We inspect harbour walls, reservoirs and intakes, and we support working divers. Hired craft drift off station and must turn before they can move, so we want to build our own: a round, battery-powered unmanned surface vehicle.

1. Volume: 20 a year, for our own crews.
2. Motion: 1 m/s in any direction without turning first, and turns on the spot. It must still steer home with one drive dead.
3. Endurance: 2.5 hours at an average of 200 W of propulsion, with computer, radio link and satellite positioning running. Our chargers suit 14.4 V lithium packs; charging is done with the hull closed.
4. Payload: an acoustic modem, an echo sounder and an underwater camera, plus a 5 kg instrument under the middle. The instrument has four M6 holes on 100 x 28 mm.
5. Transport: at most 1,150 mm wide. The aerial folds by hand and survives a 20 N knock at its tip.
6. Mass: 15 kg without wet sensors and instrument. Two people or a davit launch it.
7. Environment: fresh and salt water up to 30 °C, full sun. Hull sealed to IP67; air inside below 50 °C.
8. Knocks: 50 N along any thruster's shaft, or on the camera's face.
9. Access: the hatch opens with wet hands and no tools, and gives access to the battery and all power fuses.
10. Safety: one pull by a person alongside stops all thrust, while computer and radio stay on.
11. Cost: mid-priced. It must pay back against hire, but reliability comes before the last saving.
12. Making: our workshop does sheet plastics and light metalwork. It has no laminating room, and 20 a year won't pay for injection tools.

The designer's answer:

**Four drives, and something to hang them on**

Moving any way without turning first means three controlled motions: ahead, sideways and yaw. Steerable pods on two hulls would do it, but each pod needs a steering drive and a moving seal. Three fixed thrusters are the least that work, and with one dead only two remain for three motions. I take four, each square to its own arm, with the bow between two arms. Any three of them still span all three motions.

I choose bought, flooded, reversible thrusters of the T200 size, direct-driven at 200 W. At 0.45 N m and 3,000 rpm the shaft takes 0.45 x 314 = 141 W, which leaves 59 W for losses. I count on 35 N each, less astern. The thrust lands on the flange of a water-lubricated sleeve, about 70 mm², so 0.5 MPa. Diagonally all four push, two of them astern: at most 4 x 35 x cos 45° = 99 N. Along an arm only two do, at most 70 N, so that is the case to check. The wetted front is about 0.1 m², and at 1 m/s with a drag factor of 1 that costs 0.5 x 1000 x 0.1 = 50 N.

For the body, one drum as wide as the limit is tempting. But top and bottom alone at 1,150 mm across and 2.5 mm thick weigh over 5 kg in plastic, against 1.3 kg at 550 mm. So the hull is a small drum and a frame reaches outward from it. The frame spans 1,020 mm and holds the thrusters 369 mm out, which gives at most 4 x 35 x 0.369 = 52 N m of yaw.

The frame is two decks of 8 mm HDPE, 70 mm apart, routed from sheet. HDPE doesn't rot or rust, and is lighter than water. Honeycomb cells 19 mm across lighten the arms and let the leads drop through. Between the decks at each arm's tip sits a float of rigid PVC foam, 121 mm across. The floats hold little weight, but at 449 mm out they matter for stability: two of them give 2 x 0.0115 x 0.449² = 4.6 x 10⁻³ m⁴ of waterplane stiffness, as much as the whole hull (4.5 x 10⁻³).

Plastic creeps under bolts, so those that take 3 N m are tightened on stainless tubes a little shorter than the stack. Eight tie tubes at 312 mm radius also pin hull and decks together. Turned acetal posts stand over the thrusters, with their screws held to 1 N m because they have no tube.

Each thruster hangs on a milled HDPE bracket with a lens-shaped stem, 38 mm thick and lying along the thruster's shaft. A 50 N knock acts 125 mm below the deck: 6.3 N m, or 73 N as a couple on two M5 bolts 86 mm apart. The stem sees under 1 MPa.

**A dry drum with a lid for wet hands**

With no laminating room, the hull is two shells formed from ASA sheet, which stands sun. Forming asks for draft and round edges: the drum's sides lean 1.5°, the bowl's 25°. The flanges are faced to 2.5 mm, bonded, and clamped on the lower deck. Flat bosses give the glands, socket, switch and vent a sealing face. The lower row of glands is about 98 mm above the water.

A ring of screws would seal the hatch, but it needs a tool. A lid that screws down drags its gasket. So I split the job: the lid is keyed and goes straight down, and a separate rim turns 20° over it on a PTFE washer. Six ramps in the rim pass under lugs on the outside of the coaming, so no hole pierces the sealed wall. The sponge gasket covers 5,430 mm² and presses at about 25 kPa, so 136 N. I estimate 7 N m to turn the greased rim, about 15 N at each of two grips. Seat, rim and lid frame are routed from ASA sheet.

For the stop, a switch through the lid would be one more leak. A magnetic key lies on the polycarbonate lid instead, over a reed switch in series with the contactor's coil. Pulling its tab opens the thrust supply; the electronics have their own branch.

**Power, heat and leads**

A 14.4 V, 50 Ah pack holds 720 Wh. With about 45 W for electronics, 720 / 245 = 2.9 hours. Each speed controller is limited to 17 A, so the pack gives at most 4 x 17 + 4 = 72 A, through a 100 A fuse. The capped bow socket charges the pack behind a blocking diode.

The air inside is a poor cooler, but the floor lies in water. A 2 mm aluminium plate carries computer, regulator and speed controllers, bonded to the floor's flat lands by 0.8 mm of elastic adhesive. About 0.085 m² of 2.5 mm ASA passes 0.085 x 0.18 / 0.0025 = 6 W/K; I count on 5, plus 2 through the other walls. Two beads beside the lands stiffen the floor and collect bilge water.

The battery lies low near the middle in a cradle under a strap. Above, an L-shaped ABS tray on four pillars carries the router, the receivers and the controller board, and leaves battery and fuses open under the hatch. Thruster leads leave by the upper glands, sensor and aerial leads by the lower ones. Each is threaded with a bare end and gets its plug afterwards.

Under the hull a 4 mm aluminium strap spans the ring and carries modem, sounder, anode and payload studs. The camera hangs under an arm's tip. The aerial stands on two stainless blades and folds outward on a friction pivot until the rod lies against the deck's edge.

**Building and servicing it**

Posts go on the lower deck first, then the bonded hull, tie tubes, floats and upper deck. Bolts, strap, thrusters and fittings follow. The heat plate is built up on the bench and lowered through the hatch, then come cradle, battery, tray and lid. A thruster comes off with its bracket by two M5 bolts, once its lead is freed.

**What holds and what doesn't**

- Any direction, 1 m/s: to be tested; at most 70 N against an estimated 50 N in the worst direction, before the instrument's own drag. Turning on the spot: met, with up to 52 N m. One drive dead: the mixing works on paper, but slower; to be tested.
- 2.5 hours: 2.9 by energy; to be tested, since the low-battery alarm sends it home before the pack is empty. 14.4 V and closed-hull charging: met.
- Payload: four M6 studs on 100 x 28 mm, met. With 5 kg the strap sees 65 MPa against a yield of about 190, and sags up to 13 mm. The vehicle sinks 18 mm deeper, from 44 to 26 mm under the upper deck.
- Width: met, 1,020 mm. The aerial folds; its 20 N knock is to be tested, with about 130 MPa at the blades' roots when pushed sideways.
- 15 kg: missed. The parts add up to an estimated 17.3 kg with 0.4 kg of wet sensors, so about 16.9 kg. Battery, frame and electronics are over half of it. I see no cheap way to shed 1.9 kg, so I ask the buyer: may two people or the davit lift 16.9 kg, plus what the changes below add?
- Davit: four M6 eyes; a proof lift is to be done.
- IP67: to be tested, and my least certain point. At 1 m depth, 0.01 MPa on the lid panel's 203 mm radius is 1.3 kN, and 4 mm of polycarbonate will bow. How far has to be worked out before release, since the satellite antenna stands only 7 mm below it, and the reed switch 5 mm below the steel disc glued under it: if it reaches them, the panel must be thicker or ribbed.
- Below 50 °C: 100 W with full sun gives 100 / 7 = 14 K, so 44 °C without the foam described below; to be tested with it.
- Salt water: to be tested. Stainless fasteners hold the anodised keel strap, which by itself would corrode wherever the anodising is scratched through. So a disc anode, 44 mm across, sits on a stud under the strap, where the anodising is ground off, and is renewed from below as it wastes. It is of aluminium alloy, since zinc crusts over in fresh water. A camera bracket of aluminium would corrode in the same way, so it is stainless, for 55 g more.
- Knocks: met by the bracket's stem (under 1 MPa, where HDPE yields at about 25), its bolts (73 N, where an M5 holds over 6 kN) and the camera bracket's 82 x 2 mm leg (50 x 36 / 55 = 33 MPa against a yield of about 200); the twist of the deck arm is to be tested.
- Hatch and access: no tools needed, battery and power fuses open below; hand force to be tested.
- Stop: missed from the far side. The circuit does it, independent of software, but from there the tab is about 0.7 m in from the arm's tip, and I can't count on everyone to reach it. A cord from the key to each arm's tip, unhooked by hand before the hatch is opened, must bring the pull within reach, with slack to let the key go but too little to meet a propeller. That slack depends on how far the key must slide before the reed opens; it and the cords' hold on the key have to be worked out, and the pull tested from every side. A key so tied can slide back, so after a pull the controller board keeps the contactor open until the operator resets it by radio.
- Cost: not costed; parts and labour must be priced and set against the hire they save before the first batch is ordered. No injection tools or laminating: met.

The floats displace only about 3 litres in all, so a flooded hull sinks, perhaps onto a diver. Closed-cell foam on the lid's underside and between the decks must keep it afloat with the instrument on, but clear of the hull's side walls: with only the floor to cool, 100 / 5 = 20 K would give 50 °C. The volume has to be worked out, and it costs weight and some cooling.

Some weak spots I accept. A few screws stand close to walls, awkward for a powered driver. The aerial's ferrule and link have little lead-in, so they go in by hand with care.

**Still open**

The model that follows doesn't yet have the stop cords or the foam: no release without them.

Release also waits for the buyer's answer on weight, and for the sum that shows how far the lid panel bows.

design.py (build123d, millimetres) builds the pieces and their assembly, and ends with product, the parts list, where each made piece names the folder of its shop programs. Its other words: bodies: what moves as one, the first standing still; joins: how the copies of a body hold; joints: a tree, each at 0 in the pose drawn; holds_by: the pair that keeps a setting, or hand, or load; loose: taken away before the rest moves; stops: copies that meet at the end of a range; cables: drawn only; order: each copy with the way it comes from, and how far; show: about six seconds of the product at work; in_place: wound, tied or threaded where it sits; yearly: how many are made in a year; spec: the ratings, loads, sizes and flows of such a product; turn: leaves its place by turning; drives: what moves each axis; tools: tool points with their payload; balances: it walks, flies, swims or balances. Part 1 of 3:

FILE: design.py
"""H2Omni-X: a round surface vehicle that moves in any direction on four fixed thrusters in an X."""

import functools
import math

from build123d import *


# Frame: two perforated decks, with floats and posts between them
SPAN = 1020
ARMS = (0, 90, 180, 270)
BOW = 45
STERN = BOW + 180
DECK_Z, DECK_T = 260, 8
DECK_R, DECK_BORE_R = 328, 277
TIP_R, ARM_FLARE, ARM_ROOT_R = 61, 3, 70
CELL_PITCH, CELL_AF, CELL_CORNER_R, CELL_MARGIN = 25, 19, 4.5, 9
CELL_FROM_R, CELL_FIELD_W = 296, 160
FLOAT_R = SPAN / 2 - TIP_R
FLOAT_D = 121
FLOAT_H = 70
FLOAT_TUBE_D, FLOAT_BORE, FLOAT_NIP = 9, 9.2, 0.3
FLOAT_TUBE_L = FLOAT_H + 2 * DECK_T - FLOAT_NIP
LIMITER_WALL, LIMITER_LEAD_IN = 1.2, 0.3  # the steel tubes that bolts are tightened on
LOWER_TOP = DECK_Z - DECK_T - FLOAT_H  # lower deck
LOWER_Z = LOWER_TOP - DECK_T
TIE_R, TIE_COUNT = 312, 8
TIE_TUBE_D, TIE_BORE = 8, 6.4
TIE_COLLAR_D, TIE_COLLAR_T, TIE_SPIGOT_D, TIE_HOLE_D, TIE_NIP = 14, 1.6, 9, 9.5, 0.2
POST_R, POST_D, POST_THREAD = 369, 20, 19
EYE_R = 444
TIP_BOLTS = ((485, -31), (485, 31))
STRIP_T, STRIP_W, STRIP_SCREWS = 3, 20, (20, 26)
INSERT_D, INSERT_L = 6, 7
CLEAR = {3: 3.4, 4: 4.5, 5: 5.5, 6: 6.6}  # ISO 273 medium
SINK_M3, SINK_M4 = 6.72, 8.96  # ISO 10642 heads
PITCH = {3: 0.5, 4: 0.7, 5: 0.8, 6: 1}  # ISO 261 coarse
WASHER_T = {4: 0.8, 5: 1, 6: 1.6}  # ISO 7089

# Hull: two shells, bonded at flanges that are faced to the wall's thickness and lie on the lower deck
WALL = 2.5
SEAM_Z = LOWER_TOP + WALL
HULL_TOP = 353
HULL_R, HULL_ARC_R, HULL_DRAFT = 274, 210, 1.5
SHOULDER_R, BLEND_R, HEEL_R = 5.5, 4, 5
BOSS_FACE, BOSS_ROOT_Z = 269, 245
BOSS_W, BOSS_CORNER_R = 40, 8
WIDE_BOSS_FACE, WIDE_BOSS_W = 264, 130
GLAND_Z, GLAND_D = (335, 306), 16  # M16 x 1.5
SOCKET_Z, SOCKET_ASIDE, SOCKET_D = 330, 22, 24  # M24 x 1.5
SOCKET_CAP_L, SOCKET_CAP_FLUTES = 40, 18
VENT_ASIDE = -38
PORT_PLAY, PORT_SEAL_T, PORT_SEAL_SQUEEZE = 0.5, 1, 0.3
FLANGE_R, LUG_R, LUG_ROOT_R = 302, 13, 8
BOWL_R, BOWL_DEPTH, BOWL_DRAFT, BILGE_R = 271, 32, 25, 32
FLOOR_Z = SEAM_Z - BOWL_DEPTH
BEAD_ASIDE, BEAD_L, BEAD_W, BEAD_DEPTH, BEAD_DRAFT, BEAD_R = 62, 426, 56, 12, 35, 6
PIP_ANGLES, PIP_R, PIP_H, PIP_DRAFT, PIP_BLEND = (BOW - 90, BOW + 90), 10, 6, 30, 4

# Hatch: the lid (frame and panel) is keyed in the seat and goes straight down on the gasket. The white rim turns on it,
# over a slip washer, and draws it down by six ramps under lugs that are part of the coaming, outside the gasket.
# The gasket presses with 136 N (5430 mm2 at 25 kPa): the rim turns with 7 N m greased and 13 N m dry, or 14 to 27 N at each of its two grips.
HEIGHT = 385
SEAT_R, SEAT_H, LID_GAP = 231, 8.5, 0.5
SEAT_BORE_R, COAMING_R, COAMING_H, SEAT_DROP = 212, 220, 20, 5
SEAT_LUG_X, SEAT_LUG_R, SEAT_LUG_ROOT_R = 218.5, 6, 8  # clocks the seat in the hull
PORT_SIDE = BOW + 90
SEAT_RIB_X = 213.5  # a rib like that lug, in the bore on the port side, keeps the lid from turning
BOND_GAP = 0.5
GASKET_R, GASKET_W, GASKET_T, GASKET_SQUEEZE = 216, 4, 6, 1.5  # squeezed 25%
GROOVE_W, GROOVE_H = 4.6, 3.5
GASKET_Z = HULL_TOP + COAMING_H - GROOVE_H
PANEL_R, PANEL_SEAM, FRAME_NECK_R = 211, 0.8, 213.5
PANEL_T = 4
FRAME_Z = GASKET_Z + GASKET_T - GASKET_SQUEEZE
FRAME_H = HEIGHT - FRAME_Z
FRAME_BORE_R, FRAME_LEDGE_T, FRAME_DROP, FRAME_PLAY, SLIP_T = 203, 4.5, 5, 0.4, 0.5
LID_Z = HULL_TOP + SEAT_H + LID_GAP
LID_R, LID_CROWN_R, LID_EDGE_H, LID_NOSE_R, LID_LIP_R = 242, 216, 11, 8, 4
LID_BORE_R = FRAME_NECK_R + LID_GAP
LID_RECESS_R, LID_RECESS_H = COAMING_R + LID_GAP, FRAME_Z + FRAME_LEDGE_T + SLIP_T - LID_Z
GRIP_R, GRIP_EDGE_R = 10, 4  # finger flutes through the rim's edge, open above, below and outward
GRIP_ANGLES = tuple(PORT_SIDE + hand * finger for hand in (-1, 1) for finger in (26, 33, 40))  # three for each hand
CATCH_ANGLES = tuple(range(25, 360, 60))  # the bayonet's lugs
CATCH_R, CATCH_TIP_R, CATCH_ROOT_R, CATCH_H = 10, 224.4, 2.5, 6
BAYONET_TURN, BAYONET_W, BAYONET_TRACK_R, BAYONET_END_R = 20, CATCH_H + 1, 212.5, 12.5
BAYONET_RUN_OUT = 0.42  # degrees of each round end of the slot that the lug runs into
RAMP_LAND, RAMP_RISE = 5, 2.5  # degrees of level land at the locked end, and the ramp's draw
RAMP_FALL = (0.57, 0.1)  # the ramp leans toward the slot's mouth
KEY_R, KEY_ANGLE, KEY_HEADING = 192, -50, -151
KEY_SIZE, KEY_CORNER_R = (24, 20, 11), 3
TAB_L, TAB_W, TAB_T, TAB_END = 122, 12, 1, (16, 22)
MAGNET_D, MAGNET_H = 15, 8
KEEPER_D, KEEPER_T = MAGNET_D, 2  # a solid disc, over which the magnet centres itself

# Antenna mast, in a frame whose x runs outward through it
MAST_ANGLE = -119.5
BLADE_W, BLADE_TAB_W, BLADE_ARC_R = 14, 8, 420
TAB_PLAY = 0.4
PIVOT_R, PIVOT_Z = 326, 363
FOLD = (-14.8, 185.6)  # from the plug on the blades to the rod on the deck's edge
DISC_D, DISC_BORE, DISC_T, DISC_H = 10, 4.2, 0.5, 0.6  # disc springs, FREE 0.75 high: 245 N and 0.5 N m of friction
LINK_T, LINK_W, LINK_UP, LINK_DOWN = 10, 14, 19, 42
ANTENNA_R, ANTENNA_D, ANTENNA_Z, ANTENNA_TOP = 302, 22, 379, 538
FERRULE_D, FERRULE_H = 20, 27
CAP_H, CAP_TOP_D, CAP_MOUTH_D = 28, 27, 24
CLAMP_D, CLAMP_H, CLAMP_PAD_W = 25, 25, 9
CLAMP_LUG, CLAMP_LUG_W, CLAMP_SLIT, CLAMP_SCREW_Y, CLAMP_ROOT_R = 19, 10, 1.5, 15, 3.5
CLAMP_SEAT_X, CLAMP_CBORE = 3, 6
CLAMP_SCREWS = (-6, 10)  # heights from the pivot

# Thrusters: z along the shaft toward the nose, y toward the pad
THRUSTER_R = POST_R
THRUST_SENSE = (1, -1, 1, -1)
NOZZLE_R, NOZZLE_HALF, THROAT_R = 48.5, 27, 39
PAD_Y, PAD_PITCH, PAD_THREAD = 52, 19, 8  # T200 pad: four M3 on a 19 square
POD_R, PROPELLER_R, PROPELLER_PITCH = 20, 38, 62
STRUT_Z, STRUT_END_R, STRUT_FOOT_W = 19, 44, 8
BASE_Z, NOSE_Z, NOSE_TIP, TAIL_Z, TAIL_TIP = 14, 40, 63, -30, -50
LEAD_Z, LEAD_D = 36, 6.3
SHAFT_D, SLEEVE_D, TUBE_D = 5, 7, 11
TUBE_ENDS = (-9, 25)
STATOR_R, STATOR_Z, STATOR_TEETH = 14, (-6, 9), 9
ROTOR_R, ROTOR_WALL, ROTOR_Z, ROTOR_POLES = 18, 1.7, (-16, -10.1, 12), 12
HUB_END, HUB_SCREW_X, NOSE_SCREW_X = -19, 9, 14
COLLAR_Z, COLLAR_D, COLLAR_H = 26.1, 11, 6
BRACKET_Z = NOZZLE_R + PAD_Y
BRACKET_H = LOWER_Z - BRACKET_Z
BRACKET_FLANGE, BRACKET_BOLT_Y = (108, 42, 10), 43
BRACKET_SLEEVE_D, BRACKET_SEAT_D, BRACKET_HOLE_D = 8, 7.9, 8.1  # pressed into the bracket, a slip fit in the lower deck
BRACKET_NIP = 0.1  # clamps the plastic with 1.3 kN, 11 MPa under the washers
BRACKET_SLEEVE_L = BRACKET_FLANGE[2] + DECK_T - BRACKET_NIP
BRACKET_WASHER_D, BRACKET_WASHER_T = 15, 1.2  # ISO 7093
STEM_CHORD, STEM_W, STEM_NOSE_R = 68, 38, 5
BRACKET_GRIP, BRACKET_CBORE, BRACKET_RECESS = 13, 9.5, (12.5, 45)
PAD_WASHER_D, PAD_WASHER_T = 9, 0.8  # ISO 7093, captive on its screw

# Wet sensors and payload studs under the hull
SHEET_T, KEEL_T = 2, 4
KEEL_W, KEEL_KNEE, KEEL_DROP = 50, 292, 33
KEEL_CORNER_R, KEEL_CHAMFER = 8, 0.4
KEEL_Z = LOWER_Z - KEEL_DROP - KEEL_T
KEEL_SENSORS, SENSOR_SCREW_X = (150, -150), 14
PAYLOAD_STUDS = tuple((x, y) for x in (-50, 50) for y in (-14, 14))
KEEL_ANODE_AT, KEEL_ANODE_D, KEEL_ANODE_T = (-215, 0), 44, 6  # on a stud like the payload's; the strap's anodising is ground off under it
CAMERA_X, CAMERA_DOWN, CAMERA_SCREW_Y, CAMERA_WINDOW_D = 471, 36, 16, 22
CAMERA_BRACKET_W, CAMERA_BRACKET_FOOT, CAMERA_BRACKET_LEG, CAMERA_FOOT_R, CAMERA_LEG_R = 82, 24, 54, 9, 25

# Battery and power level, on the heat spreader that is bonded to the hull's floor
SPREADER_R, SPREADER_T, PIP_NOTCH_R = 210, 2, 11.6
SPREADER_BOND = 0.8  # the elastic adhesive under the spreader, kept so thick by glass beads in it
SPREADER_Z = FLOOR_Z + SPREADER_BOND
SPREADER_TOP = SPREADER_Z + SPREADER_T
BATTERY_AT, BATTERY, BATTERY_CORNER_R, BATTERY_PLAY = (-20, 0), (190, 122, 85), 1.5, 0.8
BATTERY_SOCKET_AT, BATTERY_SOCKET, BATTERY_POLE_X = (-7, -61, 66), (34, 6, 16), 6
BATTERY_TOP = SPREADER_TOP + BATTERY[2]
CRADLE, CRADLE_EARS, RELIEF_D = (208, 140, 12), (244, 30), 8
POCKET = (BATTERY[0] + 2 * BATTERY_PLAY, BATTERY[1] + 2 * BATTERY_PLAY)
STRAP_W, STRAP_STUD_X = 30, 112
PAD_T, PAD_SQUEEZE, PAD_L, PAD_X = 6, 2, 60, 64
PILLAR_AT = ((135, 110), (-115, 100), (136, -122), (180, 45))
CLINCH_D, EAR_T = 4.2, 2.5
ESC_AT, ESC, ESC_EAR = tuple((x, -56) for x in (140, 108, -176, -144)), (28, 50, 14), 30
CONTACTOR_AT, CONTACTOR, CONTACTOR_EAR = (4, -178), (40, 44, 42), 28
FUSE_AT, FUSE, FUSE_EAR = (-104, -116), (26, 56, 20), 34
REGULATOR_AT, REGULATOR, REGULATOR_EAR = (140, 40), (44, 60, 20), 36
PC_AT, PC, PC_FLANGE = (0, 128), (115, 111, 38), (144, 96)
PC_HOLES = tuple((x, y) for x in (-65, 65) for y in (-40, 40))  # M4
PROBE_X, PROBE_WINDOW_W = -180, 30
BOARD_T, STANDOFF_H, SPACER_H = 1.6, 20, 10
PACK_VOLTS, DRIVE_AMPS = 14.4, 17  # the pack's nominal voltage, and the supply current that each speed controller is limited to
POWER_AT, POWER_BOARD = (5, -120), (150, 70)
POWER_HOLES = tuple((x, y) for x in (-70, -18, 70) for y in (-30, 30))
POWER_PLUGS = {"battery": (58, 26), "feed": (43, 26), "bus": (26, 23), "minus": (26, -27), "esc 1": (16, -10), "esc 2": (-4, -10), "esc 3": (56, -10), "esc 4": (36, -10),
               "charge": (-44, 24), "switch": (-58, 24), "regulator": (-58, -22), "router": (-44, -22), "controller": (-30, -22)}

# Upper level: an L-shaped tray that leaves the battery, its plug and all power fuses open under the hatch
TRAY_Z, TRAY_T, TRAY_R = 280, 4, 200
TRAY_TOP = TRAY_Z + TRAY_T
TRAY_OPENING = ((-250, 74), (103, 74, 15), (103, -128, 20), (80, -160, 20), (80, -250), (-250, -250))
PILLAR_D, PILLAR_THREAD = 12, 13
PILLAR_H = TRAY_Z - SPREADER_TOP
TOMMY_D, TOMMY_Z = 4, PILLAR_H - 22
ROUTER_AT, ROUTER, ROUTER_HOLES = (55, 127), (100, 70, 28), ((-40, 0), (40, 0))
IMU_AT, IMU, IMU_HOLES = (-100, 138), (46, 36, 22), ((-15, 0), (15, 0))
GNSS_AT, GNSS, GNSS_HOLES = (-38, 112), (60, 44, 16), ((-22, 0), (22, 0))
PATCH_AT = (-12, 168)
RADIO_AT, RADIO, RADIO_HOLES = (135, 62), (40, 24, 14), ((-13, 0), (13, 0))
CONTROLLER_AT, CONTROLLER_BOARD = (150, -8), (90, 70)
CONTROLLER_HOLES = tuple((x, y) for x in (-40, 40) for y in (-30, 30))
CONTROLLER_PLUGS = {"esc 1": (24, -28), "esc 4": (8, -28), "esc 3": (-8, -28), "coil": (-24, -28), "supply": (-38, -14), "computer": (-38, 12),
                    "radio": (-22, 28), "esc 2": (8, 28), "leak": (24, 28), "modem": (38, 8), "reed": (38, -14)}
REED, REED_SCREW_Y, REED_GAP = (14, 20, 6), 14, 5
REED_ASIDE = 3  # degrees from the key, so that the magnet's field runs along the reeds
TOWER_H = HEIGHT - PANEL_T - KEEPER_T - REED_GAP - REED[2] - TRAY_TOP
TOWER_R, TOWER_FOOT, TOWER_SCREW_Y, TOWER_WEB, TAPPING_PILOT = 189, (14, 40, 14), 14, 3, 2.3

ON_BASE = (Align.CENTER, Align.CENTER, Align.MIN)
HANGING = (Align.CENTER, Align.CENTER, Align.MAX)


def polar(r, angle):
    return r * math.cos(math.radians(angle)), r * math.sin(math.radians(angle))


def tan(angle):
    return math.tan(math.radians(angle))


def profile(*corners):
    """A sketch through corners (u, v) or (u, v, radius)."""
    with BuildSketch(mode=Mode.PRIVATE) as sketch:
        with BuildLine():
            Polyline(*[c[:2] for c in corners], close=True)
        make_face()
        for corner in corners:
            if len(corner) > 2:
                fillet(sketch.vertices().sort_by_distance((*corner[:2], 0))[0], corner[2])
    return sketch.sketch


def section(*corners):
    """A half section (r, z) to revolve about z."""
    return Plane.XZ * profile(*corners)


def turned(*corners):
    with BuildPart() as part:
        revolve(section(*corners), Axis.Z)
    return part.part


def tapped(d, depth):
    """The room of a blind tapped hole, from z = 0 downward."""
    core, drilled = (d - PITCH[d]) / 2, depth + 3 * PITCH[d]
    with BuildPart(mode=Mode.PRIVATE) as room:
        revolve(section((0, 0), (d / 2, 0), (d / 2, -depth), (core, -depth), (core, -drilled), (0, -drilled - core / tan(59))), Axis.Z)
    return room.part


def bent(line, t):
    """The edge of a sheet t thick about its middle line, with inside radii of t."""
    points = [Vector(*p) for p in line]
    ways = [(b - a).normalized() for a, b in zip(points, points[1:])]
    sides = {1: [], -1: []}
    for p, before, after in zip(points, ways[:1] + ways, ways + ways[-1:]):
        mitre = Vector(0, 0, 1).cross(before + after) * (t / 2 / (1 + before.dot(after)))
        turn = before.cross(after).Z
        for side, corners in sides.items():
            q = p + mitre * side
            corners.append((q.X, q.Y, t if turn * side > 0 else 2 * t) if abs(turn) > 1e-6 else (q.X, q.Y))
    return profile(*sides[-1], *sides[1][::-1])


# ---------------------------------------------------------------- hull and hatch

def port(angle, z, aside=0):
    """A place on the outside of a hull boss, with its z pointing out."""
    r = (BOSS_FACE if angle in ARMS else WIDE_BOSS_FACE) + (HULL_TOP - z) * tan(HULL_DRAFT)
    return Rot(0, 0, angle) * Plane((r, aside, z), x_dir=(0, 1, 0), z_dir=(1, 0, tan(HULL_DRAFT))).location


SOCKET = port(BOW, SOCKET_Z, SOCKET_ASIDE)
SWITCH, VENT = port(STERN, GLAND_Z[0]), port(STERN, GLAND_Z[0], VENT_ASIDE)
HULL_PORTS = [(port(a, z), GLAND_D) for a in ARMS for z in GLAND_Z] + [(SWITCH, GLAND_D), (VENT, GLAND_D), (SOCKET, SOCKET_D)]


@functools.cache
def drum(inset):
    """The upper hull as a solid on a slab: its outside, or the room under a skin of that thickness."""
    top, foot, root = HULL_TOP - SEAM_Z - inset, WALL - inset, BOSS_ROOT_Z - SEAM_Z
    arc, slab = HULL_ARC_R - inset, DECK_R + 20 + inset
    centre = Vector(HULL_R, DECK_Z - SEAM_Z) - Vector(polar(HULL_ARC_R, HULL_DRAFT))
    waist = centre + Vector(polar(arc, HULL_DRAFT))
    heel = Vector(waist.X + (waist.Y - foot) * tan(HULL_DRAFT), foot)
    shoulder = Vector(centre.X + math.sqrt(arc ** 2 - (top - centre.Y) ** 2), top)
    spread = (HULL_TOP - BOSS_ROOT_Z) * tan(HULL_DRAFT) - inset
    with BuildPart(mode=Mode.PRIVATE) as body:
        with BuildSketch(Plane.XZ) as side:
            with BuildLine():
                Polyline(shoulder, (0, top), (0, -10 - inset), (slab, -10 - inset), (slab, foot), heel, waist)
                RadiusArc(waist, shoulder, -arc)
            make_face()
            fillet(side.vertices().sort_by_distance(heel)[0], HEEL_R + inset)
        revolve(axis=Axis.Z)
        for angle, face, width in ((ARMS[0], BOSS_FACE, BOSS_W), (ARMS[1], BOSS_FACE, BOSS_W), (BOW, WIDE_BOSS_FACE, WIDE_BOSS_W)):
            with BuildSketch(Plane.XY.offset(root)):
                RectangleRounded(2 * (face + spread), width - 2 * inset, BOSS_CORNER_R - inset, rotation=angle)
            extrude(amount=top - root, taper=HULL_DRAFT)
        flank = body.faces().filter_by(lambda f: f.geom_type in (GeomType.TORUS, GeomType.REVOLUTION)).sort_by(SortBy.AREA)[-1]
        fillet(flank.edges().filter_by(GeomType.CIRCLE, reverse=True), BLEND_R + inset)
        fillet(body.faces().filter_by(Plane.XY).sort_by(Axis.Z)[-1].edges(), SHOULDER_R - inset)
    return body.part


@functools.cache
def bowl(inset):
    """The lower hull as a solid under a slab: its outside, or the room inside a skin of that thickness."""
    rim, floor, slab = inset - WALL, inset - WALL - BOWL_DEPTH, DECK_R + 20 + inset
    mouth = BOWL_R - inset * tan(45 - BOWL_DRAFT / 2)
    with BuildPart(mode=Mode.PRIVATE) as body:
        revolve(section((0, floor), (mouth - BOWL_DEPTH * tan(BOWL_DRAFT), floor, BILGE_R - inset), (mouth, rim, HEEL_R + inset),
                        (slab, rim), (slab, 10 + inset), (0, 10 + inset)), Axis.Z)
        narrower = 2 * inset * tan(45 - BEAD_DRAFT / 2)
        with BuildSketch(Plane.XY.offset(floor)), Locations(polar(BEAD_ASIDE, BOW - 90), polar(BEAD_ASIDE, BOW + 90)):
            SlotOverall(BEAD_L - narrower, BEAD_W - narrower, rotation=BOW)
        extrude(amount=-BEAD_DEPTH, taper=BEAD_DRAFT)  # two beads stiffen the floor and gather bilge water
        fillet(body.edges().group_by(Axis.Z)[0], BEAD_R - inset)
        sole = body.faces().filter_by(Plane.XY).group_by(Axis.Z)[1][0]
        fillet([edge for wire in sole.inner_wires() for edge in wire.edges()], BEAD_R + inset)
        foot = PIP_R + inset * tan(45 - PIP_DRAFT / 2)
        pip = turned((0, -1), (2 * PIP_R, -1), (2 * PIP_R, 0), (foot, 0, PIP_BLEND - inset), (foot - PIP_H * tan(PIP_DRAFT), PIP_H, PIP_BLEND + inset), (0, PIP_H))
        with Locations(*[(*polar(SPREADER_R, a), floor) for a in PIP_ANGLES]):
            add(pip, mode=Mode.SUBTRACT)  # two pips locate the heat spreader
    return body.part


def spigot_outline(play=0):
    with BuildSketch(mode=Mode.PRIVATE) as plan:
        Circle(COAMING_R + play)
        with Locations((SEAT_LUG_X, 0)):
            Circle(SEAT_LUG_R + play)
        fillet([v for v in plan.vertices() if abs(v.Y) > 1], SEAT_LUG_ROOT_R - play)
    return plan.sketch


def flange_outline():
    with BuildSketch(mode=Mode.PRIVATE) as plan:
        Circle(FLANGE_R)
        with PolarLocations(TIE_R - LUG_R, TIE_COUNT):
            SlotCenterToCenter(2 * LUG_R, 2 * LUG_R)
        fillet([v for v in plan.vertices() if abs(math.hypot(v.X, v.Y) - FLANGE_R) < 0.01], LUG_ROOT_R)
    return plan.sketch


def make_upper_hull():
    with BuildPart() as ports:
        for place, d in HULL_PORTS:
            with Locations(Pos(0, 0, -SEAM_Z) * place):
                Cylinder((d + PORT_PLAY) / 2, 4 * WALL)
    with BuildSketch() as trim:
        add(flange_outline())
        add(spigot_outline(BOND_GAP), mode=Mode.SUBTRACT)
        with PolarLocations(TIE_R, TIE_COUNT):
            Circle(TIE_HOLE_D / 2, mode=Mode.SUBTRACT)
    with BuildPart() as hull:
        add(drum(0))
        add(drum(WALL), mode=Mode.SUBTRACT)
        extrude(trim.sketch.moved(Pos(0, 0, -WALL)), HEIGHT, mode=Mode.INTERSECT)
        add(ports.part, mode=Mode.SUBTRACT)
    return hull.part


def make_lower_hull():
    with BuildPart() as hull:
        add(bowl(0))
        add(bowl(WALL), mode=Mode.SUBTRACT)
        extrude(flange_outline(), HEIGHT, both=True, mode=Mode.INTERSECT)
        with PolarLocations(TIE_R, TIE_COUNT):
            Hole(TIE_HOLE_D / 2)
    return hull.part


def mouth_outline(play=0):
    rib = Vector(polar(SEAT_RIB_X, PORT_SIDE))
    with BuildSketch(mode=Mode.PRIVATE) as plan:
        Circle(SEAT_BORE_R - play)
        with Locations(rib):
            Circle(SEAT_LUG_R + play, mode=Mode.SUBTRACT)
        fillet(plan.vertices().sort_by_distance(rib)[:2], SEAT_LUG_ROOT_R - play)
    return plan.sketch


def catch_outline(root=CATCH_ROOT_R):
    with BuildSketch(mode=Mode.PRIVATE) as plan:
        Circle(COAMING_R)
        with PolarLocations(CATCH_TIP_R - CATCH_R, len(CATCH_ANGLES), CATCH_ANGLES[0]):
            Circle(CATCH_R)
        fillet([v for v in plan.vertices() if abs(math.hypot(v.X, v.Y) - COAMING_R) < 0.01 and abs(v.Y) > 1], root)
    return plan.sketch


def make_hatch_seat():
    with BuildPart() as seat:
        revolve(section((0, 0), (SEAT_R, 0), (SEAT_R, SEAT_H), (COAMING_R, SEAT_H), (COAMING_R, COAMING_H - CATCH_H), (0, COAMING_H - CATCH_H)), Axis.Z)
        extrude(catch_outline().moved(Pos(0, 0, COAMING_H)), CATCH_H, dir=(0, 0, -1))
        extrude(spigot_outline(), SEAT_DROP, dir=(0, 0, -1))
        chamfer(seat.faces().sort_by(Axis.Z)[0].edges(), 0.5)
        extrude(mouth_outline(), 2 * COAMING_H, both=True, mode=Mode.SUBTRACT)
        chamfer(seat.faces().sort_by(Axis.Z)[-1].edges(), 0.5)
        with BuildSketch(Plane.XY.offset(COAMING_H)):
            Circle(GASKET_R + GROOVE_W / 2)
            Circle(GASKET_R - GROOVE_W / 2, mode=Mode.SUBTRACT)
        extrude(amount=-GROOVE_H, mode=Mode.SUBTRACT)
    return seat.part


def make_lid_frame():
    with BuildPart() as frame:
        revolve(section((0, 0), (COAMING_R, 0), (COAMING_R, FRAME_LEDGE_T), (FRAME_NECK_R, FRAME_LEDGE_T), (FRAME_NECK_R, FRAME_H), (0, FRAME_H)), Axis.Z)
        extrude(mouth_outline(FRAME_PLAY), FRAME_DROP, dir=(0, 0, -1))
        ends = frame.edges().group_by(Axis.Z)
        chamfer(ends[0] + ends[-1], 0.5)
        with Locations((0, 0, FRAME_H)):
            CounterBoreHole(FRAME_BORE_R, PANEL_R + PANEL_SEAM, PANEL_T)
    return frame.part


def make_slip_washer():  # snug on the frame's neck
    with BuildPart() as washer:
        Cylinder(COAMING_R, SLIP_T, align=ON_BASE)
        Hole(FRAME_NECK_R)
    return washer.part


def lid_section():
    top = HEIGHT - LID_Z
    return profile((LID_BORE_R, LID_RECESS_H + 0.5), (LID_BORE_R + 0.5, LID_RECESS_H), (LID_RECESS_R, LID_RECESS_H), (LID_RECESS_R, 0.8), (LID_RECESS_R + 0.8, 0),
                   (LID_R, 0, LID_LIP_R), (LID_R, LID_EDGE_H, LID_NOSE_R), (LID_CROWN_R, top, LID_NOSE_R), (LID_BORE_R, top))


def grip_outline():
    edge = LID_R + 0.5
    with BuildSketch(mode=Mode.PRIVATE) as plan:
        Circle(edge)
        with Locations(*[polar(LID_R, a) for a in GRIP_ANGLES]):
            Circle(GRIP_R, mode=Mode.SUBTRACT)
        fillet([v for v in plan.vertices() if abs(math.hypot(v.X, v.Y) - edge) < 0.01 and abs(v.Y) > 1], GRIP_EDGE_R)
    return plan.sketch


SLOT_ARC, SLOT_Z = BAYONET_TURN - 2 * BAYONET_RUN_OUT, HULL_TOP + COAMING_H - CATCH_H - LID_Z


def bayonet_slot():
    """The room of one slot, clockwise from its locked end on +x: land, ramp, and an entry as wide as its round end."""
    with BuildPart(mode=Mode.PRIVATE) as ledge:
        for angle in range(-RAMP_LAND, BAYONET_TURN + 2 * RAMP_LAND, RAMP_LAND):
            z, mouth, back = SLOT_Z - RAMP_RISE * (angle - RAMP_LAND) / (SLOT_ARC - RAMP_LAND), COAMING_R - 1, BAYONET_TRACK_R + BAYONET_END_R + 1
            with BuildSketch(Plane.XZ.rotated((0, 0, -angle))):
                Polygon((mouth, -1), (back, -1), (back, z - RAMP_FALL[1]), (mouth, z - RAMP_FALL[0]), align=None)
        loft()
        split(bisect_by=Plane.XY.offset(SLOT_Z), keep=Keep.BOTTOM)
    with BuildPart(mode=Mode.PRIVATE) as room:
        with BuildSketch(Plane.XY.offset(SLOT_Z - RAMP_RISE)):
            with BuildLine(mode=Mode.PRIVATE):
                track = CenterArc((0, 0), BAYONET_TRACK_R, -SLOT_ARC, SLOT_ARC)
            SlotArc(track, 2 * BAYONET_END_R)
        extrude(amount=RAMP_RISE + BAYONET_W)
        add(ledge.part, mode=Mode.SUBTRACT)
        with Locations((*polar(BAYONET_TRACK_R, -SLOT_ARC), SLOT_Z)):
            Cylinder(BAYONET_END_R, SLOT_Z + 2, align=HANGING)
    return room.part


def make_lid_rim():
    slot = bayonet_slot()
    with BuildPart() as rim:
        revolve(Plane.XZ * lid_section(), Axis.Z)
        with Locations(*[Rot(0, 0, a - BAYONET_RUN_OUT) for a in CATCH_ANGLES]):
            add(slot, mode=Mode.SUBTRACT)  # bayonet slots
        extrude(grip_outline(), HEIGHT, both=True, mode=Mode.INTERSECT)
    return rim.part


def make_hatch_seal():  # soft closed-cell EPDM sponge, ASTM D1056 2A1
    with BuildPart() as gasket:
        Cylinder(GASKET_R + GASKET_W / 2, GASKET_T, align=ON_BASE)
        Hole(GASKET_R - GASKET_W / 2)
    return gasket.part


def make_panel_seam():
    return turned((PANEL_R, 0), (PANEL_R + PANEL_SEAM, 0), (PANEL_R + PANEL_SEAM, PANEL_T), (PANEL_R, PANEL_T))


def make_lid_panel():
    # Opaque grey, so that it shades the electronics
    with BuildPart() as panel:
        Cylinder(PANEL_R, PANEL_T, align=ON_BASE)
    return panel.part


def make_stop_key():
    with BuildPart() as key:
        with BuildSketch():
            RectangleRounded(*KEY_SIZE[:2], KEY_CORNER_R)
        extrude(amount=KEY_SIZE[2])
        Cylinder(MAGNET_D / 2 + 0.1, MAGNET_H, align=ON_BASE, mode=Mode.SUBTRACT)
        chamfer(key.edges().group_by(Axis.Z)[0], 0.3)
    return key.part


def make_key_tab():
    with BuildPart() as tab:
        with BuildSketch(), Locations(((TAB_L - KEY_SIZE[0]) / 2, 0)):
            RectangleRounded(TAB_L, TAB_W, KEY_CORNER_R)
            with Locations(((TAB_L - TAB_END[0]) / 2, 0)):
                RectangleRounded(*TAB_END, KEY_CORNER_R)
        extrude(amount=TAB_T)
    return tab.part


def make_keeper():
    with BuildPart() as keeper:
        Cylinder(KEEPER_D / 2, KEEPER_T, align=ON_BASE)
    return keeper.part


# ---------------------------------------------------------------- frame

TIE_HOLES, FLOAT_BOLTS = ((TIE_R, 0), polar(TIE_R, BOW)), ((EYE_R, 0), *TIP_BOLTS)
ARM_HOLES = ((POST_R, 0), *FLOAT_BOLTS)
STRIP_HOLES = tuple(polar(TIE_R, BOW + a) for a in STRIP_SCREWS)
BRACKET_HOLES = ((THRUSTER_R, -BRACKET_BOLT_Y), (THRUSTER_R, BRACKET_BOLT_Y))
FLOAT_HOLES = tuple((x - FLOAT_R, y) for x, y in FLOAT_BOLTS)


@functools.cache
def deck_outline():
    cheek = Vector(FLOAT_R, 0) + Vector(polar(TIP_R, 90 + ARM_FLARE))
    root_y = cheek.Y - (cheek.X - DECK_BORE_R) * tan(ARM_FLARE)
    with BuildSketch(mode=Mode.PRIVATE) as arm:
        with BuildLine():
            Polyline(cheek, (DECK_BORE_R, root_y), (DECK_BORE_R, -root_y), (cheek.X, -cheek.Y))
            ThreePointArc((cheek.X, -cheek.Y), (SPAN / 2, 0), cheek)
        make_face()
    with BuildSketch(mode=Mode.PRIVATE) as plan:
        Circle(DECK_R)
        with PolarLocations(0, len(ARMS)):
            add(arm.sketch)
        fillet([v for v in plan.vertices() if abs(math.hypot(v.X, v.Y) - DECK_R) < 0.01], ARM_ROOT_R)
    return plan.sketch


@functools.cache
def honeycomb(screws):
    """The cells of the +x arm: hexagons with round corners, cut short at the margin, and left out where a screw stands."""
    with BuildSketch(mode=Mode.PRIVATE) as field:
        add(deck_outline())
        offset(amount=-CELL_MARGIN - CELL_CORNER_R)
        Circle(CELL_FROM_R + CELL_CORNER_R, mode=Mode.SUBTRACT)
        Rectangle(SPAN, CELL_FIELD_W - 2 * CELL_CORNER_R, align=(Align.MIN, Align.CENTER), mode=Mode.INTERSECT)
    grid = [(POST_R + (i + row % 2 / 2) * CELL_PITCH, row * CELL_PITCH * math.sqrt(3) / 2) for row in range(-3, 4) for i in range(-3, 6)]
    with BuildSketch(mode=Mode.PRIVATE) as cores:
        with Locations(*[p for p in grid if all(math.dist(p, s) > 0.6 * CELL_PITCH for s in screws)]):
            RegularPolygon(CELL_AF / 2 - CELL_CORNER_R, 6, major_radius=False, rotation=30)
        add(field.sketch, mode=Mode.INTERSECT)
    return Sketch([Face(core.outer_wire().offset_2d(CELL_CORNER_R)) for core in cores.faces() if core.area > 8])


def deck(m5_holes, d):
    with BuildPart() as plate:
        with BuildSketch():
            add(deck_outline())
            Circle(DECK_BORE_R, mode=Mode.SUBTRACT)
            cells = honeycomb(TIE_HOLES + ARM_HOLES + m5_holes)
            with PolarLocations(0, len(ARMS)):
                add(cells, mode=Mode.SUBTRACT)
                with Locations(*TIE_HOLES, *FLOAT_BOLTS):
                    Circle(TIE_HOLE_D / 2, mode=Mode.SUBTRACT)
                with Locations((POST_R, 0)):
                    Circle(CLEAR[6] / 2, mode=Mode.SUBTRACT)
                with Locations(*m5_holes):
                    Circle(d / 2, mode=Mode.SUBTRACT)
        extrude(amount=DECK_T)
    return plate.part


def make_deck():
    return deck(STRIP_HOLES, INSERT_D)


def make_lower_deck():
    return deck(BRACKET_HOLES, BRACKET_HOLE_D)


def make_float():
    # Rigid closed-cell PVC foam
    with BuildPart() as block:
        Cylinder(FLOAT_D / 2, FLOAT_H, align=ON_BASE)
        with Locations(*FLOAT_HOLES):
            Hole(FLOAT_BORE / 2)
    return block.part


def limiter(d, length):
    """A steel tube from washer to washer, short by the nip: the bolt is tightened on it, and not on the plastic."""
    with BuildPart() as tube:
        Cylinder(d / 2, length, align=ON_BASE)
        chamfer(tube.edges().filter_by(GeomType.CIRCLE), LIMITER_LEAD_IN)
        Hole(d / 2 - LIMITER_WALL)
    return tube.part


def make_float_tube():
    # Runs through both decks; it is set in the float with epoxy, so that an eye can't swivel
    return limiter(FLOAT_TUBE_D, FLOAT_TUBE_L)


def make_bracket_sleeve():
    # Runs through the bracket's flange and the lower deck, and dowels them against the thrust
    return limiter(BRACKET_SLEEVE_D, BRACKET_SLEEVE_L)


def make_post():
    thread = tapped(6, POST_THREAD)
    with BuildPart() as post:
        Cylinder(POST_D / 2, FLOAT_H, align=ON_BASE)
        chamfer(post.edges().filter_by(GeomType.CIRCLE), 0.5)
        with Locations(Pos(0, 0, FLOAT_H), Rot(180, 0, 0)):
            add(thread, mode=Mode.SUBTRACT)
    return post.part


TIE_TUBE_Z = SEAM_Z + WALL
TIE_TUBE_L = DECK_Z - DECK_T - TIE_TUBE_Z
TIE_SPIGOTS = (2 * WALL + DECK_T - TIE_NIP, DECK_T - TIE_NIP)


def make_tie_tube():
    # Its collars space the deck from the hull's flange; its spigots pin hull and decks together and take the bolt's pull off the plastic
    bore, spigot, collar, waist = TIE_BORE / 2, TIE_SPIGOT_D / 2, TIE_COLLAR_D / 2, TIE_TUBE_D / 2
    low, high = -TIE_SPIGOTS[0], TIE_TUBE_L + TIE_SPIGOTS[1]
    with BuildPart() as tube:
        revolve(section((bore, low + 0.4), (bore + 0.4, low), (spigot - 0.5, low), (spigot, low + 0.5), (spigot, 0), (collar, 0), (collar, TIE_COLLAR_T), (waist, TIE_COLLAR_T),
                        (waist, TIE_TUBE_L - TIE_COLLAR_T), (collar, TIE_TUBE_L - TIE_COLLAR_T), (collar, TIE_TUBE_L), (spigot, TIE_TUBE_L),
                        (spigot, high - 0.5), (spigot - 0.5, high), (bore + 0.4, high), (bore, high - 0.4)), Axis.Z)
    return tube.part


def strip_plan():
    with BuildSketch(mode=Mode.PRIVATE) as plan:
        with BuildLine(mode=Mode.PRIVATE):
            middle = CenterArc((0, 0), TIE_R, 0, STRIP_SCREWS[-1])
        SlotArc(middle, STRIP_W)
        with Locations((TIE_R, 0)):
            Circle(CLEAR[6] / 2, mode=Mode.SUBTRACT)
        with Locations(*[polar(TIE_R, a) for a in STRIP_SCREWS]):
            Circle(CLEAR[5] / 2, mode=Mode.SUBTRACT)
    return plan.sketch


def make_deck_strip():
    with BuildPart() as strip:
        extrude(strip_plan(), STRIP_T)
    return strip.part


def make_antenna_foot():
    with BuildPart() as foot:
        extrude(strip_plan(), STRIP_T)
        with PolarLocations(TIE_R, 1, MAST_ANGLE - STERN), GridLocations(0, LINK_T + STRIP_T, 1, 2):
            Box(BLADE_TAB_W + TAB_PLAY, STRIP_T + TAB_PLAY, 3 * STRIP_T, mode=Mode.SUBTRACT)  # slots for the blades' tabs
    return foot.part


def make_antenna_blade():
    lean, rise, half, tab = PIVOT_R - TIE_R, PIVOT_Z - DECK_Z - STRIP_T, BLADE_W / 2, BLADE_TAB_W / 2
    with BuildPart() as blade:
        with BuildSketch():
            with BuildLine():
                Polyline((-half, 0), (-tab, 0), (-tab, 0.5 - STRIP_T), (tab, 0.5 - STRIP_T), (tab, 0), (half, 0))
                RadiusArc((half, 0), (lean + half, rise), -BLADE_ARC_R)
                ThreePointArc((lean + half, rise), (lean, rise + half), (lean - half, rise))
                RadiusArc((lean - half, rise), (-half, 0), BLADE_ARC_R)
            make_face()
            with Locations((lean, rise)):
                Circle(CLEAR[4] / 2, mode=Mode.SUBTRACT)
        extrude(amount=STRIP_T)
    return blade.part


def link_outline():
    with BuildSketch(mode=Mode.PRIVATE) as plan, Locations((0, (LINK_UP - LINK_DOWN) / 2)):
        RectangleRounded(LINK_W, LINK_UP + LINK_DOWN, 5)
    return plan.sketch


def make_antenna_link():
    with BuildPart() as link:
        extrude(link_outline(), LINK_T)
        Hole(CLEAR[4] / 2)
        with Locations(Plane.YZ.offset(LINK_W / 2)), Locations(*[(y, LINK_T / 2) for y in CLAMP_SCREWS]):
            CounterSinkHole(CLEAR[3] / 2, SINK_M3 / 2, counter_sink_angle=90)
    return link.part


CLAMP_PAD_X = PIVOT_R - LINK_W / 2 - ANTENNA_R
CLAMP_Z = ANTENNA_Z - 1 - CLAMP_H


def clamp_outline():
    with BuildSketch(mode=Mode.PRIVATE) as plan:
        Circle(CLAMP_D / 2)
        Rectangle(CLAMP_PAD_X, CLAMP_PAD_W, align=(Align.MIN, Align.CENTER))
        Rectangle(CLAMP_LUG_W, CLAMP_LUG, align=(Align.CENTER, Align.MIN))
        fillet([v for v in plan.vertices() if abs(math.hypot(v.X, v.Y) - CLAMP_D / 2) < 0.01], CLAMP_ROOT_R)
        fillet(plan.vertices().group_by(Axis.Y)[-1], 1)
    return plan.sketch


def make_antenna_clamp():
    with BuildPart() as clamp:
        extrude(clamp_outline(), CLAMP_H)
        Hole(FERRULE_D / 2)
        chamfer(clamp.faces().sort_by(Axis.Z)[-1].inner_wires()[0].edges(), 0.4)
        Box(CLAMP_SLIT, CLAMP_LUG, CLAMP_H, align=(Align.CENTER, Align.MIN, Align.MIN), mode=Mode.SUBTRACT)
        with Locations(Plane.YZ):
            with Locations((CLAMP_SCREW_Y, CLAMP_H / 2)):
                Cylinder(CLEAR[3] / 2, CLAMP_LUG_W, align=ON_BASE, mode=Mode.SUBTRACT)
                Cylinder(3 / 2, CLAMP_LUG_W, align=HANGING, mode=Mode.SUBTRACT)
            with Locations((CLAMP_SCREW_Y, CLAMP_H / 2, CLAMP_SEAT_X)):
                Cylinder(CLAMP_CBORE / 2, CLAMP_LUG_W, align=ON_BASE, mode=Mode.SUBTRACT)
            with Locations(*[(0, PIVOT_Z - CLAMP_Z + z) for z in CLAMP_SCREWS]):
                Cylinder(3 / 2, CLAMP_PAD_X, align=ON_BASE, mode=Mode.SUBTRACT)
    return clamp.part


def stem_outline():
    with BuildSketch(mode=Mode.PRIVATE) as plan:
        with BuildLine():
            for side in (1, -1):
                ThreePointArc((0, -side * STEM_CHORD / 2), (side * STEM_W / 2, 0), (0, side * STEM_CHORD / 2))
        make_face()
        fillet(plan.vertices(), STEM_NOSE_R)
    return plan.sketch


def make_thruster_bracket():
    length, width, thick = BRACKET_FLANGE
    with BuildPart() as bracket:
        with BuildSketch():
            SlotOverall(length, width, rotation=90)
        extrude(amount=-thick)
        extrude(stem_outline(), BRACKET_H, dir=(0, 0, -1))
        with GridLocations(0, 2 * BRACKET_BOLT_Y, 1, 2):
            CounterSinkHole(BRACKET_SEAT_D / 2, BRACKET_SEAT_D / 2 + LIMITER_LEAD_IN, counter_sink_angle=90)
        with GridLocations(PAD_PITCH, PAD_PITCH, 2, 2):
            CounterBoreHole(CLEAR[3] / 2, BRACKET_CBORE / 2, BRACKET_H - BRACKET_GRIP)
        Hole(BRACKET_RECESS[0] / 2, BRACKET_RECESS[1])  # pilots on the washer of the post's screw
    return bracket.part


KEEL_HALF = ((KEEL_KNEE - KEEL_DROP, KEEL_T / 2), (KEEL_KNEE, KEEL_DROP + KEEL_T / 2), (TIE_R + LUG_R, KEEL_DROP + KEEL_T / 2))
KEEL_LINE = (*[(-x, z) for x, z in KEEL_HALF[::-1]], *KEEL_HALF)
KEEL_SCREWS = tuple(x + side * SENSOR_SCREW_X for x in KEEL_SENSORS for side in (-1, 1))


def make_keel_strap():
    # Hands reach under the hull to lift it: the cut edges are chamfered all round, on both faces
    with BuildPart() as strap:
        extrude(Plane.XZ * bent(KEEL_LINE, KEEL_T), KEEL_W / 2, both=True)
        fillet(strap.edges().filter_by(Axis.Z), KEEL_CORNER_R)
        bend_lines = strap.edges().filter_by(Axis.Y).group_by(SortBy.LENGTH)[-1]
        chamfer(strap.edges().filter_by(Axis.Z, reverse=True) - bend_lines, KEEL_CHAMFER)
        with GridLocations(2 * TIE_R, 0, 2, 1):
            Hole(CLEAR[6] / 2 + 0.2)
        with Locations(*[(x, 0, KEEL_T) for x in KEEL_SCREWS]):
            CounterSinkHole(CLEAR[4] / 2, SINK_M4 / 2, counter_sink_angle=90)  # no head stands up toward the hull
        with Locations(*PAYLOAD_STUDS, KEEL_ANODE_AT):
            Hole(6 / 2)
    return strap.part


CAMERA_LINE = ((SHEET_T / 2, -CAMERA_BRACKET_LEG), (SHEET_T / 2, -SHEET_T / 2), (CAMERA_BRACKET_FOOT, -SHEET_T / 2))


def make_camera_bracket():
    with BuildPart() as bracket:
        extrude(Plane.XZ * bent(CAMERA_LINE, SHEET_T), CAMERA_BRACKET_W / 2, both=True)
        fillet(bracket.edges().filter_by(Axis.Z).group_by(Axis.X)[-1], CAMERA_FOOT_R)
        fillet(bracket.edges().filter_by(Axis.X).group_by(Axis.Z)[0], CAMERA_LEG_R)
        with Locations(*[(x - CAMERA_X, y) for x, y in TIP_BOLTS]):
            Hole(CLEAR[6] / 2)
        with Locations(Plane.YZ), Locations((0, -CAMERA_DOWN)):
            Hole(CAMERA_WINDOW_D / 2)
            with GridLocations(2 * CAMERA_SCREW_Y, 0, 2, 1):
                Hole(CLEAR[3] / 2)
    return bracket.part


# ---------------------------------------------------------------- inside the hull

STRAP_HOLES = ((-STRAP_STUD_X, 0), (STRAP_STUD_X, 0))


def cradle_outline():
    with BuildSketch(mode=Mode.PRIVATE) as plan:
        Rectangle(*CRADLE[:2])
        Rectangle(*CRADLE_EARS)
        fillet(plan.vertices(), 7)
    return plan.sketch


def make_cradle():
    with BuildPart() as cradle:
        extrude(cradle_outline(), CRADLE[2])
        Box(*POCKET, CRADLE[2], align=ON_BASE, mode=Mode.SUBTRACT)
        chamfer(cradle.faces().sort_by(Axis.Z)[-1].inner_wires()[0].edges(), 1)
        with GridLocations(*POCKET, 2, 2):
            Hole(RELIEF_D / 2)  # room for a square-cornered case
        with Locations(*STRAP_HOLES):
            Hole(CLEAR[5] / 2)
    return cradle.part


STRAP_Z = BATTERY_TOP + PAD_T - PAD_SQUEEZE
STRAP_LEG, STRAP_FOOT = (POCKET[0] + SHEET_T) / 2, SPREADER_TOP + CRADLE[2] + SHEET_T / 2 - STRAP_Z
STRAP_HALF = ((STRAP_LEG, SHEET_T / 2), (STRAP_LEG, STRAP_FOOT), (CRADLE_EARS[0] / 2, STRAP_FOOT))
STRAP_LINE = (*[(-x, z) for x, z in STRAP_HALF[::-1]], *STRAP_HALF)

def make_battery_strap():
    with BuildPart() as strap:
        extrude(Plane.XZ * bent(STRAP_LINE, SHEET_T), STRAP_W / 2, both=True)
        ends = strap.edges().filter_by(Axis.Z).group_by(Axis.X)
        fillet(ends[0] + ends[-1], 7)
        with Locations(*STRAP_HOLES):
            Hole(CLEAR[5] / 2 + 0.25)
    return strap.part


def make_battery_pad():  # EPDM sponge
    with BuildPart() as pad:
        with BuildSketch():
            RectangleRounded(PAD_L, STRAP_W, 2)
        extrude(amount=PAD_T)
    return pad.part


def make_pillar():
    thread = tapped(5, PILLAR_THREAD)
    with BuildPart() as pillar:
        Cylinder(PILLAR_D / 2, PILLAR_H, align=ON_BASE)
        chamfer(pillar.edges().filter_by(GeomType.CIRCLE), 0.5)
        with Locations(Pos(0, 0, PILLAR_H), Rot(180, 0, 0)):
            add(thread, mode=Mode.SUBTRACT)
        with Locations(Plane.YZ), Locations((0, TOMMY_Z)):
            Hole(TOMMY_D / 2)  # for the bar that tightens it
    return pillar.part


def spots(place, points):
    """Points of a unit as they lie on the plate that carries it."""
    return [tuple((place * Pos(*p)).position)[:2] for p in points]


def ears(reach):
    return (0, -reach), (0, reach)


ESC_PLACES = [Pos(*at, SPREADER_TOP) * Rot(0, 0, 180) for at in ESC_AT]
BATTERY_ON, FUSE_ON, REGULATOR_ON, PC_ON = (Pos(*at, SPREADER_TOP) for at in (BATTERY_AT, FUSE_AT, REGULATOR_AT, PC_AT))
CONTACTOR_ON = Pos(*CONTACTOR_AT, SPREADER_TOP) * Rot(0, 0, 90)
POWER_Z = SPREADER_Z + STANDOFF_H
POWER_ON = Pos(*POWER_AT, POWER_Z) * Rot(0, 0, 180)
PROBE_ON = Rot(0, 0, BOW) * Pos(PROBE_X, -BEAD_ASIDE, FLOOR_Z - BEAD_DEPTH)
EAR_SPOTS = [p for place, reach in (*[(e, ESC_EAR) for e in ESC_PLACES], (CONTACTOR_ON, CONTACTOR_EAR), (FUSE_ON, FUSE_EAR), (REGULATOR_ON, REGULATOR_EAR))
             for p in spots(place, ears(reach))]
POWER_SPOTS, PC_SPOTS, STRAP_SPOTS = spots(POWER_ON, POWER_HOLES), spots(PC_ON, PC_HOLES), spots(BATTERY_ON, STRAP_HOLES)
CONTROLLER_SPOTS = spots(Pos(*CONTROLLER_AT), CONTROLLER_HOLES)
UNIT_SPOTS = [p for at, holes in ((ROUTER_AT, ROUTER_HOLES), (IMU_AT, IMU_HOLES), (GNSS_AT, GNSS_HOLES), (RADIO_AT, RADIO_HOLES)) for p in spots(Pos(*at), holes)]
TOWER_PLACE = Rot(0, 0, KEY_ANGLE - REED_ASIDE) * Pos(TOWER_R, 0, TRAY_TOP)
TOWER_SPOTS = spots(TOWER_PLACE, ears(TOWER_SCREW_Y))


def spreader_outline():
    with BuildSketch(mode=Mode.PRIVATE) as plan:
        Circle(SPREADER_R)
        with Locations(*[polar(SPREADER_R, a) for a in PIP_ANGLES]):
            Circle(PIP_NOTCH_R, mode=Mode.SUBTRACT)
        with Locations(*spots(PROBE_ON, [(-PROBE_WINDOW_W / 2, 0)])):
            SlotCenterToCenter(PROBE_WINDOW_W, PROBE_WINDOW_W, rotation=BOW, mode=Mode.SUBTRACT)
    return plan.sketch


def make_spreader_bond():
    # Lies on the floor's three flat lands, and lets the floor grow and shrink under the aluminium
    with BuildPart() as bond:
        with BuildSketch():
            add(spreader_outline())
            with Locations(polar(BEAD_ASIDE, BOW - 90), polar(BEAD_ASIDE, BOW + 90)):
                SlotOverall(BEAD_L + BEAD_R, BEAD_W + BEAD_R, rotation=BOW, mode=Mode.SUBTRACT)
            with Locations(*[polar(SPREADER_R, a) for a in PIP_ANGLES]):
                Circle(PIP_R + PIP_BLEND, mode=Mode.SUBTRACT)
        extrude(amount=SPREADER_BOND)
    return bond.part


def make_heat_spreader():
    # Bonded on the floor's three lands with elastic, heat-conducting adhesive: it stiffens the floor, cools the units and places them all by its studs
    with BuildPart() as plate:
        with BuildSketch():
            add(spreader_outline())
            for points, d in ((EAR_SPOTS, 3), (PC_SPOTS, 4), ((*PILLAR_AT, *STRAP_SPOTS), 5), (POWER_SPOTS, CLINCH_D)):
                with Locations(*points):
                    Circle(d / 2, mode=Mode.SUBTRACT)
        extrude(amount=SPREADER_T)
    return plate.part


def make_tray():
    with BuildPart() as tray:
        with BuildSketch() as plan:
            Circle(TRAY_R)
            add(profile(*TRAY_OPENING), mode=Mode.SUBTRACT)
            fillet([plan.vertices().sort_by(axis)[0] for axis in (Axis.X, Axis.Y)], 6)
        extrude(amount=TRAY_T)
        with Locations(PATCH_AT):
            Hole(CLEAR[6] / 2)
        with Locations(*PILLAR_AT):
            Hole(CLEAR[5] / 2)
        with Locations(*UNIT_SPOTS, *CONTROLLER_SPOTS, *TOWER_SPOTS):
            Hole(CLEAR[3] / 2)
    return tray.part


def make_reed_tower():
    with BuildPart() as tower:
        Box(*TOWER_FOOT, align=ON_BASE)
        Box(TOWER_WEB, TOWER_FOOT[1], TOWER_H, align=ON_BASE)
        Box(REED[0], TOWER_WEB, TOWER_H, align=ON_BASE)
        with Locations(*ears(TOWER_SCREW_Y)):
            Hole(TAPPING_PILOT / 2, TOWER_FOOT[2] - 2)
        with Locations((0, 0, TOWER_H)):
            Box(*TOWER_FOOT, align=HANGING)
            with Locations(*ears(REED_SCREW_Y)):
                Hole(TAPPING_PILOT / 2, TOWER_FOOT[2] - 2)
    return tower.part


def board(size, holes):
    with BuildPart() as card:
        with BuildSketch():
            RectangleRounded(*size, 3)
            with Locations(*holes):
                Circle(3.2 / 2, mode=Mode.SUBTRACT)
        extrude(amount=BOARD_T)
    return card.part


def make_power_board():
    return board(POWER_BOARD, POWER_HOLES)


def make_controller_board():
    return board(CONTROLLER_BOARD, CONTROLLER_HOLES)


# ---------------------------------------------------------------- the bought thruster, part by part

STRUT_SCREWS = [Rot(0, 0, a) * Pos(0, NOZZLE_R - 0.2, STRUT_Z) * Rot(-90, 0, 0) for a in ARMS]


def nozzle_ring():
    with BuildPart(mode=Mode.PRIVATE) as ring:
        with BuildSketch(Plane.XZ):
            with BuildLine():
                lip, tail = (NOZZLE_R - 3, NOZZLE_HALF), (THROAT_R + 1, -NOZZLE_HALF)
                Spline(tail, (THROAT_R, -8), (THROAT_R + 0.3, 10), (THROAT_R + 2.5, 22), lip, tangents=((-0.1, 1), (1, 0)))
                Spline(lip, (NOZZLE_R - 0.8, 25), (NOZZLE_R, 21), tangents=((1, 0), (0, -1)))
                Line((NOZZLE_R, 21), (NOZZLE_R, 6))
                TangentArc((NOZZLE_R, 6), (THROAT_R + 3, -NOZZLE_HALF), tangent=(0, -1))
                Line((THROAT_R + 3, -NOZZLE_HALF), tail)
            make_face()
        revolve(axis=Axis.Z)
    return ring.part.rotate(Axis.Z, 20)


def make_nozzle():
    with BuildPart() as nozzle:
        add(nozzle_ring())
        with BuildSketch(Plane.XZ.offset(-PAD_Y)):
            RectangleRounded(28, 28, 5)
            with Locations((0, STRUT_Z - 6)):
                SlotOverall(24, 12, rotation=90)
        extrude(amount=PAD_Y - THROAT_R - 3.5)
        with Locations((0, 0, TAIL_Z)):
            Cylinder(POD_R - 1, HUB_END - 3 - TAIL_Z, align=ON_BASE)
        with Locations((0, 0, -NOZZLE_HALF)), PolarLocations(POD_R - 3, 4, 45):
            Box(THROAT_R + 5 - POD_R, 2, 4.5, align=(Align.MIN, Align.CENTER, Align.MIN))
        Cylinder(POD_R - 4, 2 * NOSE_TIP, mode=Mode.SUBTRACT)
        with Locations((0, 0, STRUT_Z - 5)), PolarLocations(STRUT_END_R, 4):
            Box(10, STRUT_FOOT_W + 0.2, NOZZLE_HALF, align=(Align.MAX, Align.CENTER, Align.MIN), mode=Mode.SUBTRACT)
        with Locations(*STRUT_SCREWS):
            CounterSinkHole(CLEAR[3] / 2, SINK_M3 / 2, depth=10, counter_sink_angle=90)
        with Locations(Plane.ZX.offset(PAD_Y)), GridLocations(PAD_PITCH, PAD_PITCH, 2, 2):
            Hole(3 / 2, PAD_THREAD)
    return nozzle.part


def make_tail_cone():
    with BuildPart() as cone:
        with BuildSketch(Plane.XZ):
            with BuildLine():
                Spline((POD_R - 1, TAIL_Z), (12, TAIL_TIP + 7), (0, TAIL_TIP), tangents=((-0.2, -1), (-1, 0)))
                Polyline((0, TAIL_TIP), (0, TAIL_TIP + 5), (POD_R - 6, TAIL_Z - 4), (POD_R - 6, TAIL_Z + 6), (POD_R - 4, TAIL_Z + 6), (POD_R - 4, TAIL_Z), (POD_R - 1, TAIL_Z))
            make_face()
        revolve(axis=Axis.Z)
    return cone.part


def make_motor_base():
    with BuildPart() as base:
        revolve(section((SLEEVE_D / 2, TUBE_ENDS[0]), (TUBE_D / 2, TUBE_ENDS[0]), (TUBE_D / 2, STATOR_Z[1]), (TUBE_D / 2 + 1, STATOR_Z[1]), (TUBE_D / 2 + 1, BASE_Z),
                        (POD_R, BASE_Z), (POD_R, NOSE_Z), (9, NOSE_Z), (9, TUBE_ENDS[1]), (SLEEVE_D / 2, TUBE_ENDS[1])), Axis.Z)
        with BuildSketch(*[Plane((*polar(POD_R - 2, a), STRUT_Z + 1), x_dir=(0, 0, 1), z_dir=(*polar(1, a), 0)) for a in ARMS]):
            Ellipse(5, 1.8)
        extrude(amount=STRUT_END_R - POD_R)
        with Locations((0, 0, STRUT_Z - 5)), PolarLocations(STRUT_END_R, 4):
            Box(8, STRUT_FOOT_W, 11.5, align=(Align.MAX, Align.CENTER, Align.MIN))
        with Locations((0, 0, STRUT_Z)), PolarLocations(STRUT_END_R, 4):
            Cylinder(3 / 2, 14, rotation=(0, 90, 0), mode=Mode.SUBTRACT)
        with Locations((0, 0, NOSE_Z)), GridLocations(2 * NOSE_SCREW_X, 0, 2, 1):
            Hole(3 / 2, 8)
        with Locations(Plane.ZX.offset(POD_R)), Locations((LEAD_Z, 0)):
            Hole(LEAD_D / 2 + 0.1, 4)
    return base.part


def make_nose_cone():
    with BuildPart() as cone:
        with BuildSketch(Plane.XZ), Locations((0, NOSE_Z)):
            Ellipse(POD_R, NOSE_TIP - NOSE_Z)
            Ellipse(9, NOSE_TIP - NOSE_Z - 4, mode=Mode.SUBTRACT)
            Rectangle(NOSE_TIP, NOSE_TIP, align=Align.MIN, mode=Mode.INTERSECT)
        revolve(axis=Axis.Z)
        with Locations((0, 0, NOSE_TIP)), GridLocations(0, 2 * NOSE_SCREW_X, 1, 2):
            CounterBoreHole(CLEAR[3] / 2, 3.1, NOSE_TIP - NOSE_Z - 4)
    return cone.part


def make_stator():
    with BuildPart() as stack:
        with BuildSketch(Plane.XY.offset(STATOR_Z[0])):
            Circle(STATOR_R)
            Circle(STATOR_R - 1.2, mode=Mode.SUBTRACT)
            with PolarLocations(STATOR_R, STATOR_TEETH, 180 / STATOR_TEETH):
                Rectangle(4, 2, mode=Mode.SUBTRACT)
            Circle(TUBE_D / 2 + 2.5)
            with PolarLocations(STATOR_R - 4, STATOR_TEETH):
                Rectangle(6.5, 2.6)
            Circle(TUBE_D / 2, mode=Mode.SUBTRACT)
        extrude(amount=STATOR_Z[1] - STATOR_Z[0])
    return stack.part


def make_winding():
    stack = STATOR_Z[1] - STATOR_Z[0]
    with BuildPart() as coils:
        with Locations((0, 0, sum(STATOR_Z) / 2)), PolarLocations(STATOR_R - 3.8, STATOR_TEETH):
            Box(4.2, 5.6, stack + 4)
            Box(4.2, 2.6, stack, mode=Mode.SUBTRACT)
        revolve(section((9, STATOR_Z[1] + 1), (11, STATOR_Z[1] + 1), (11, BASE_Z), (9, BASE_Z)), Axis.Z)
    return coils.part


def make_sleeve_bearing():
    return turned((SHAFT_D / 2, -6), (SLEEVE_D / 2, -6), (SLEEVE_D / 2, 0), (TUBE_D / 2, 0), (TUBE_D / 2, 1), (SHAFT_D / 2 + 0.3, 1), (SHAFT_D / 2, 0.7))
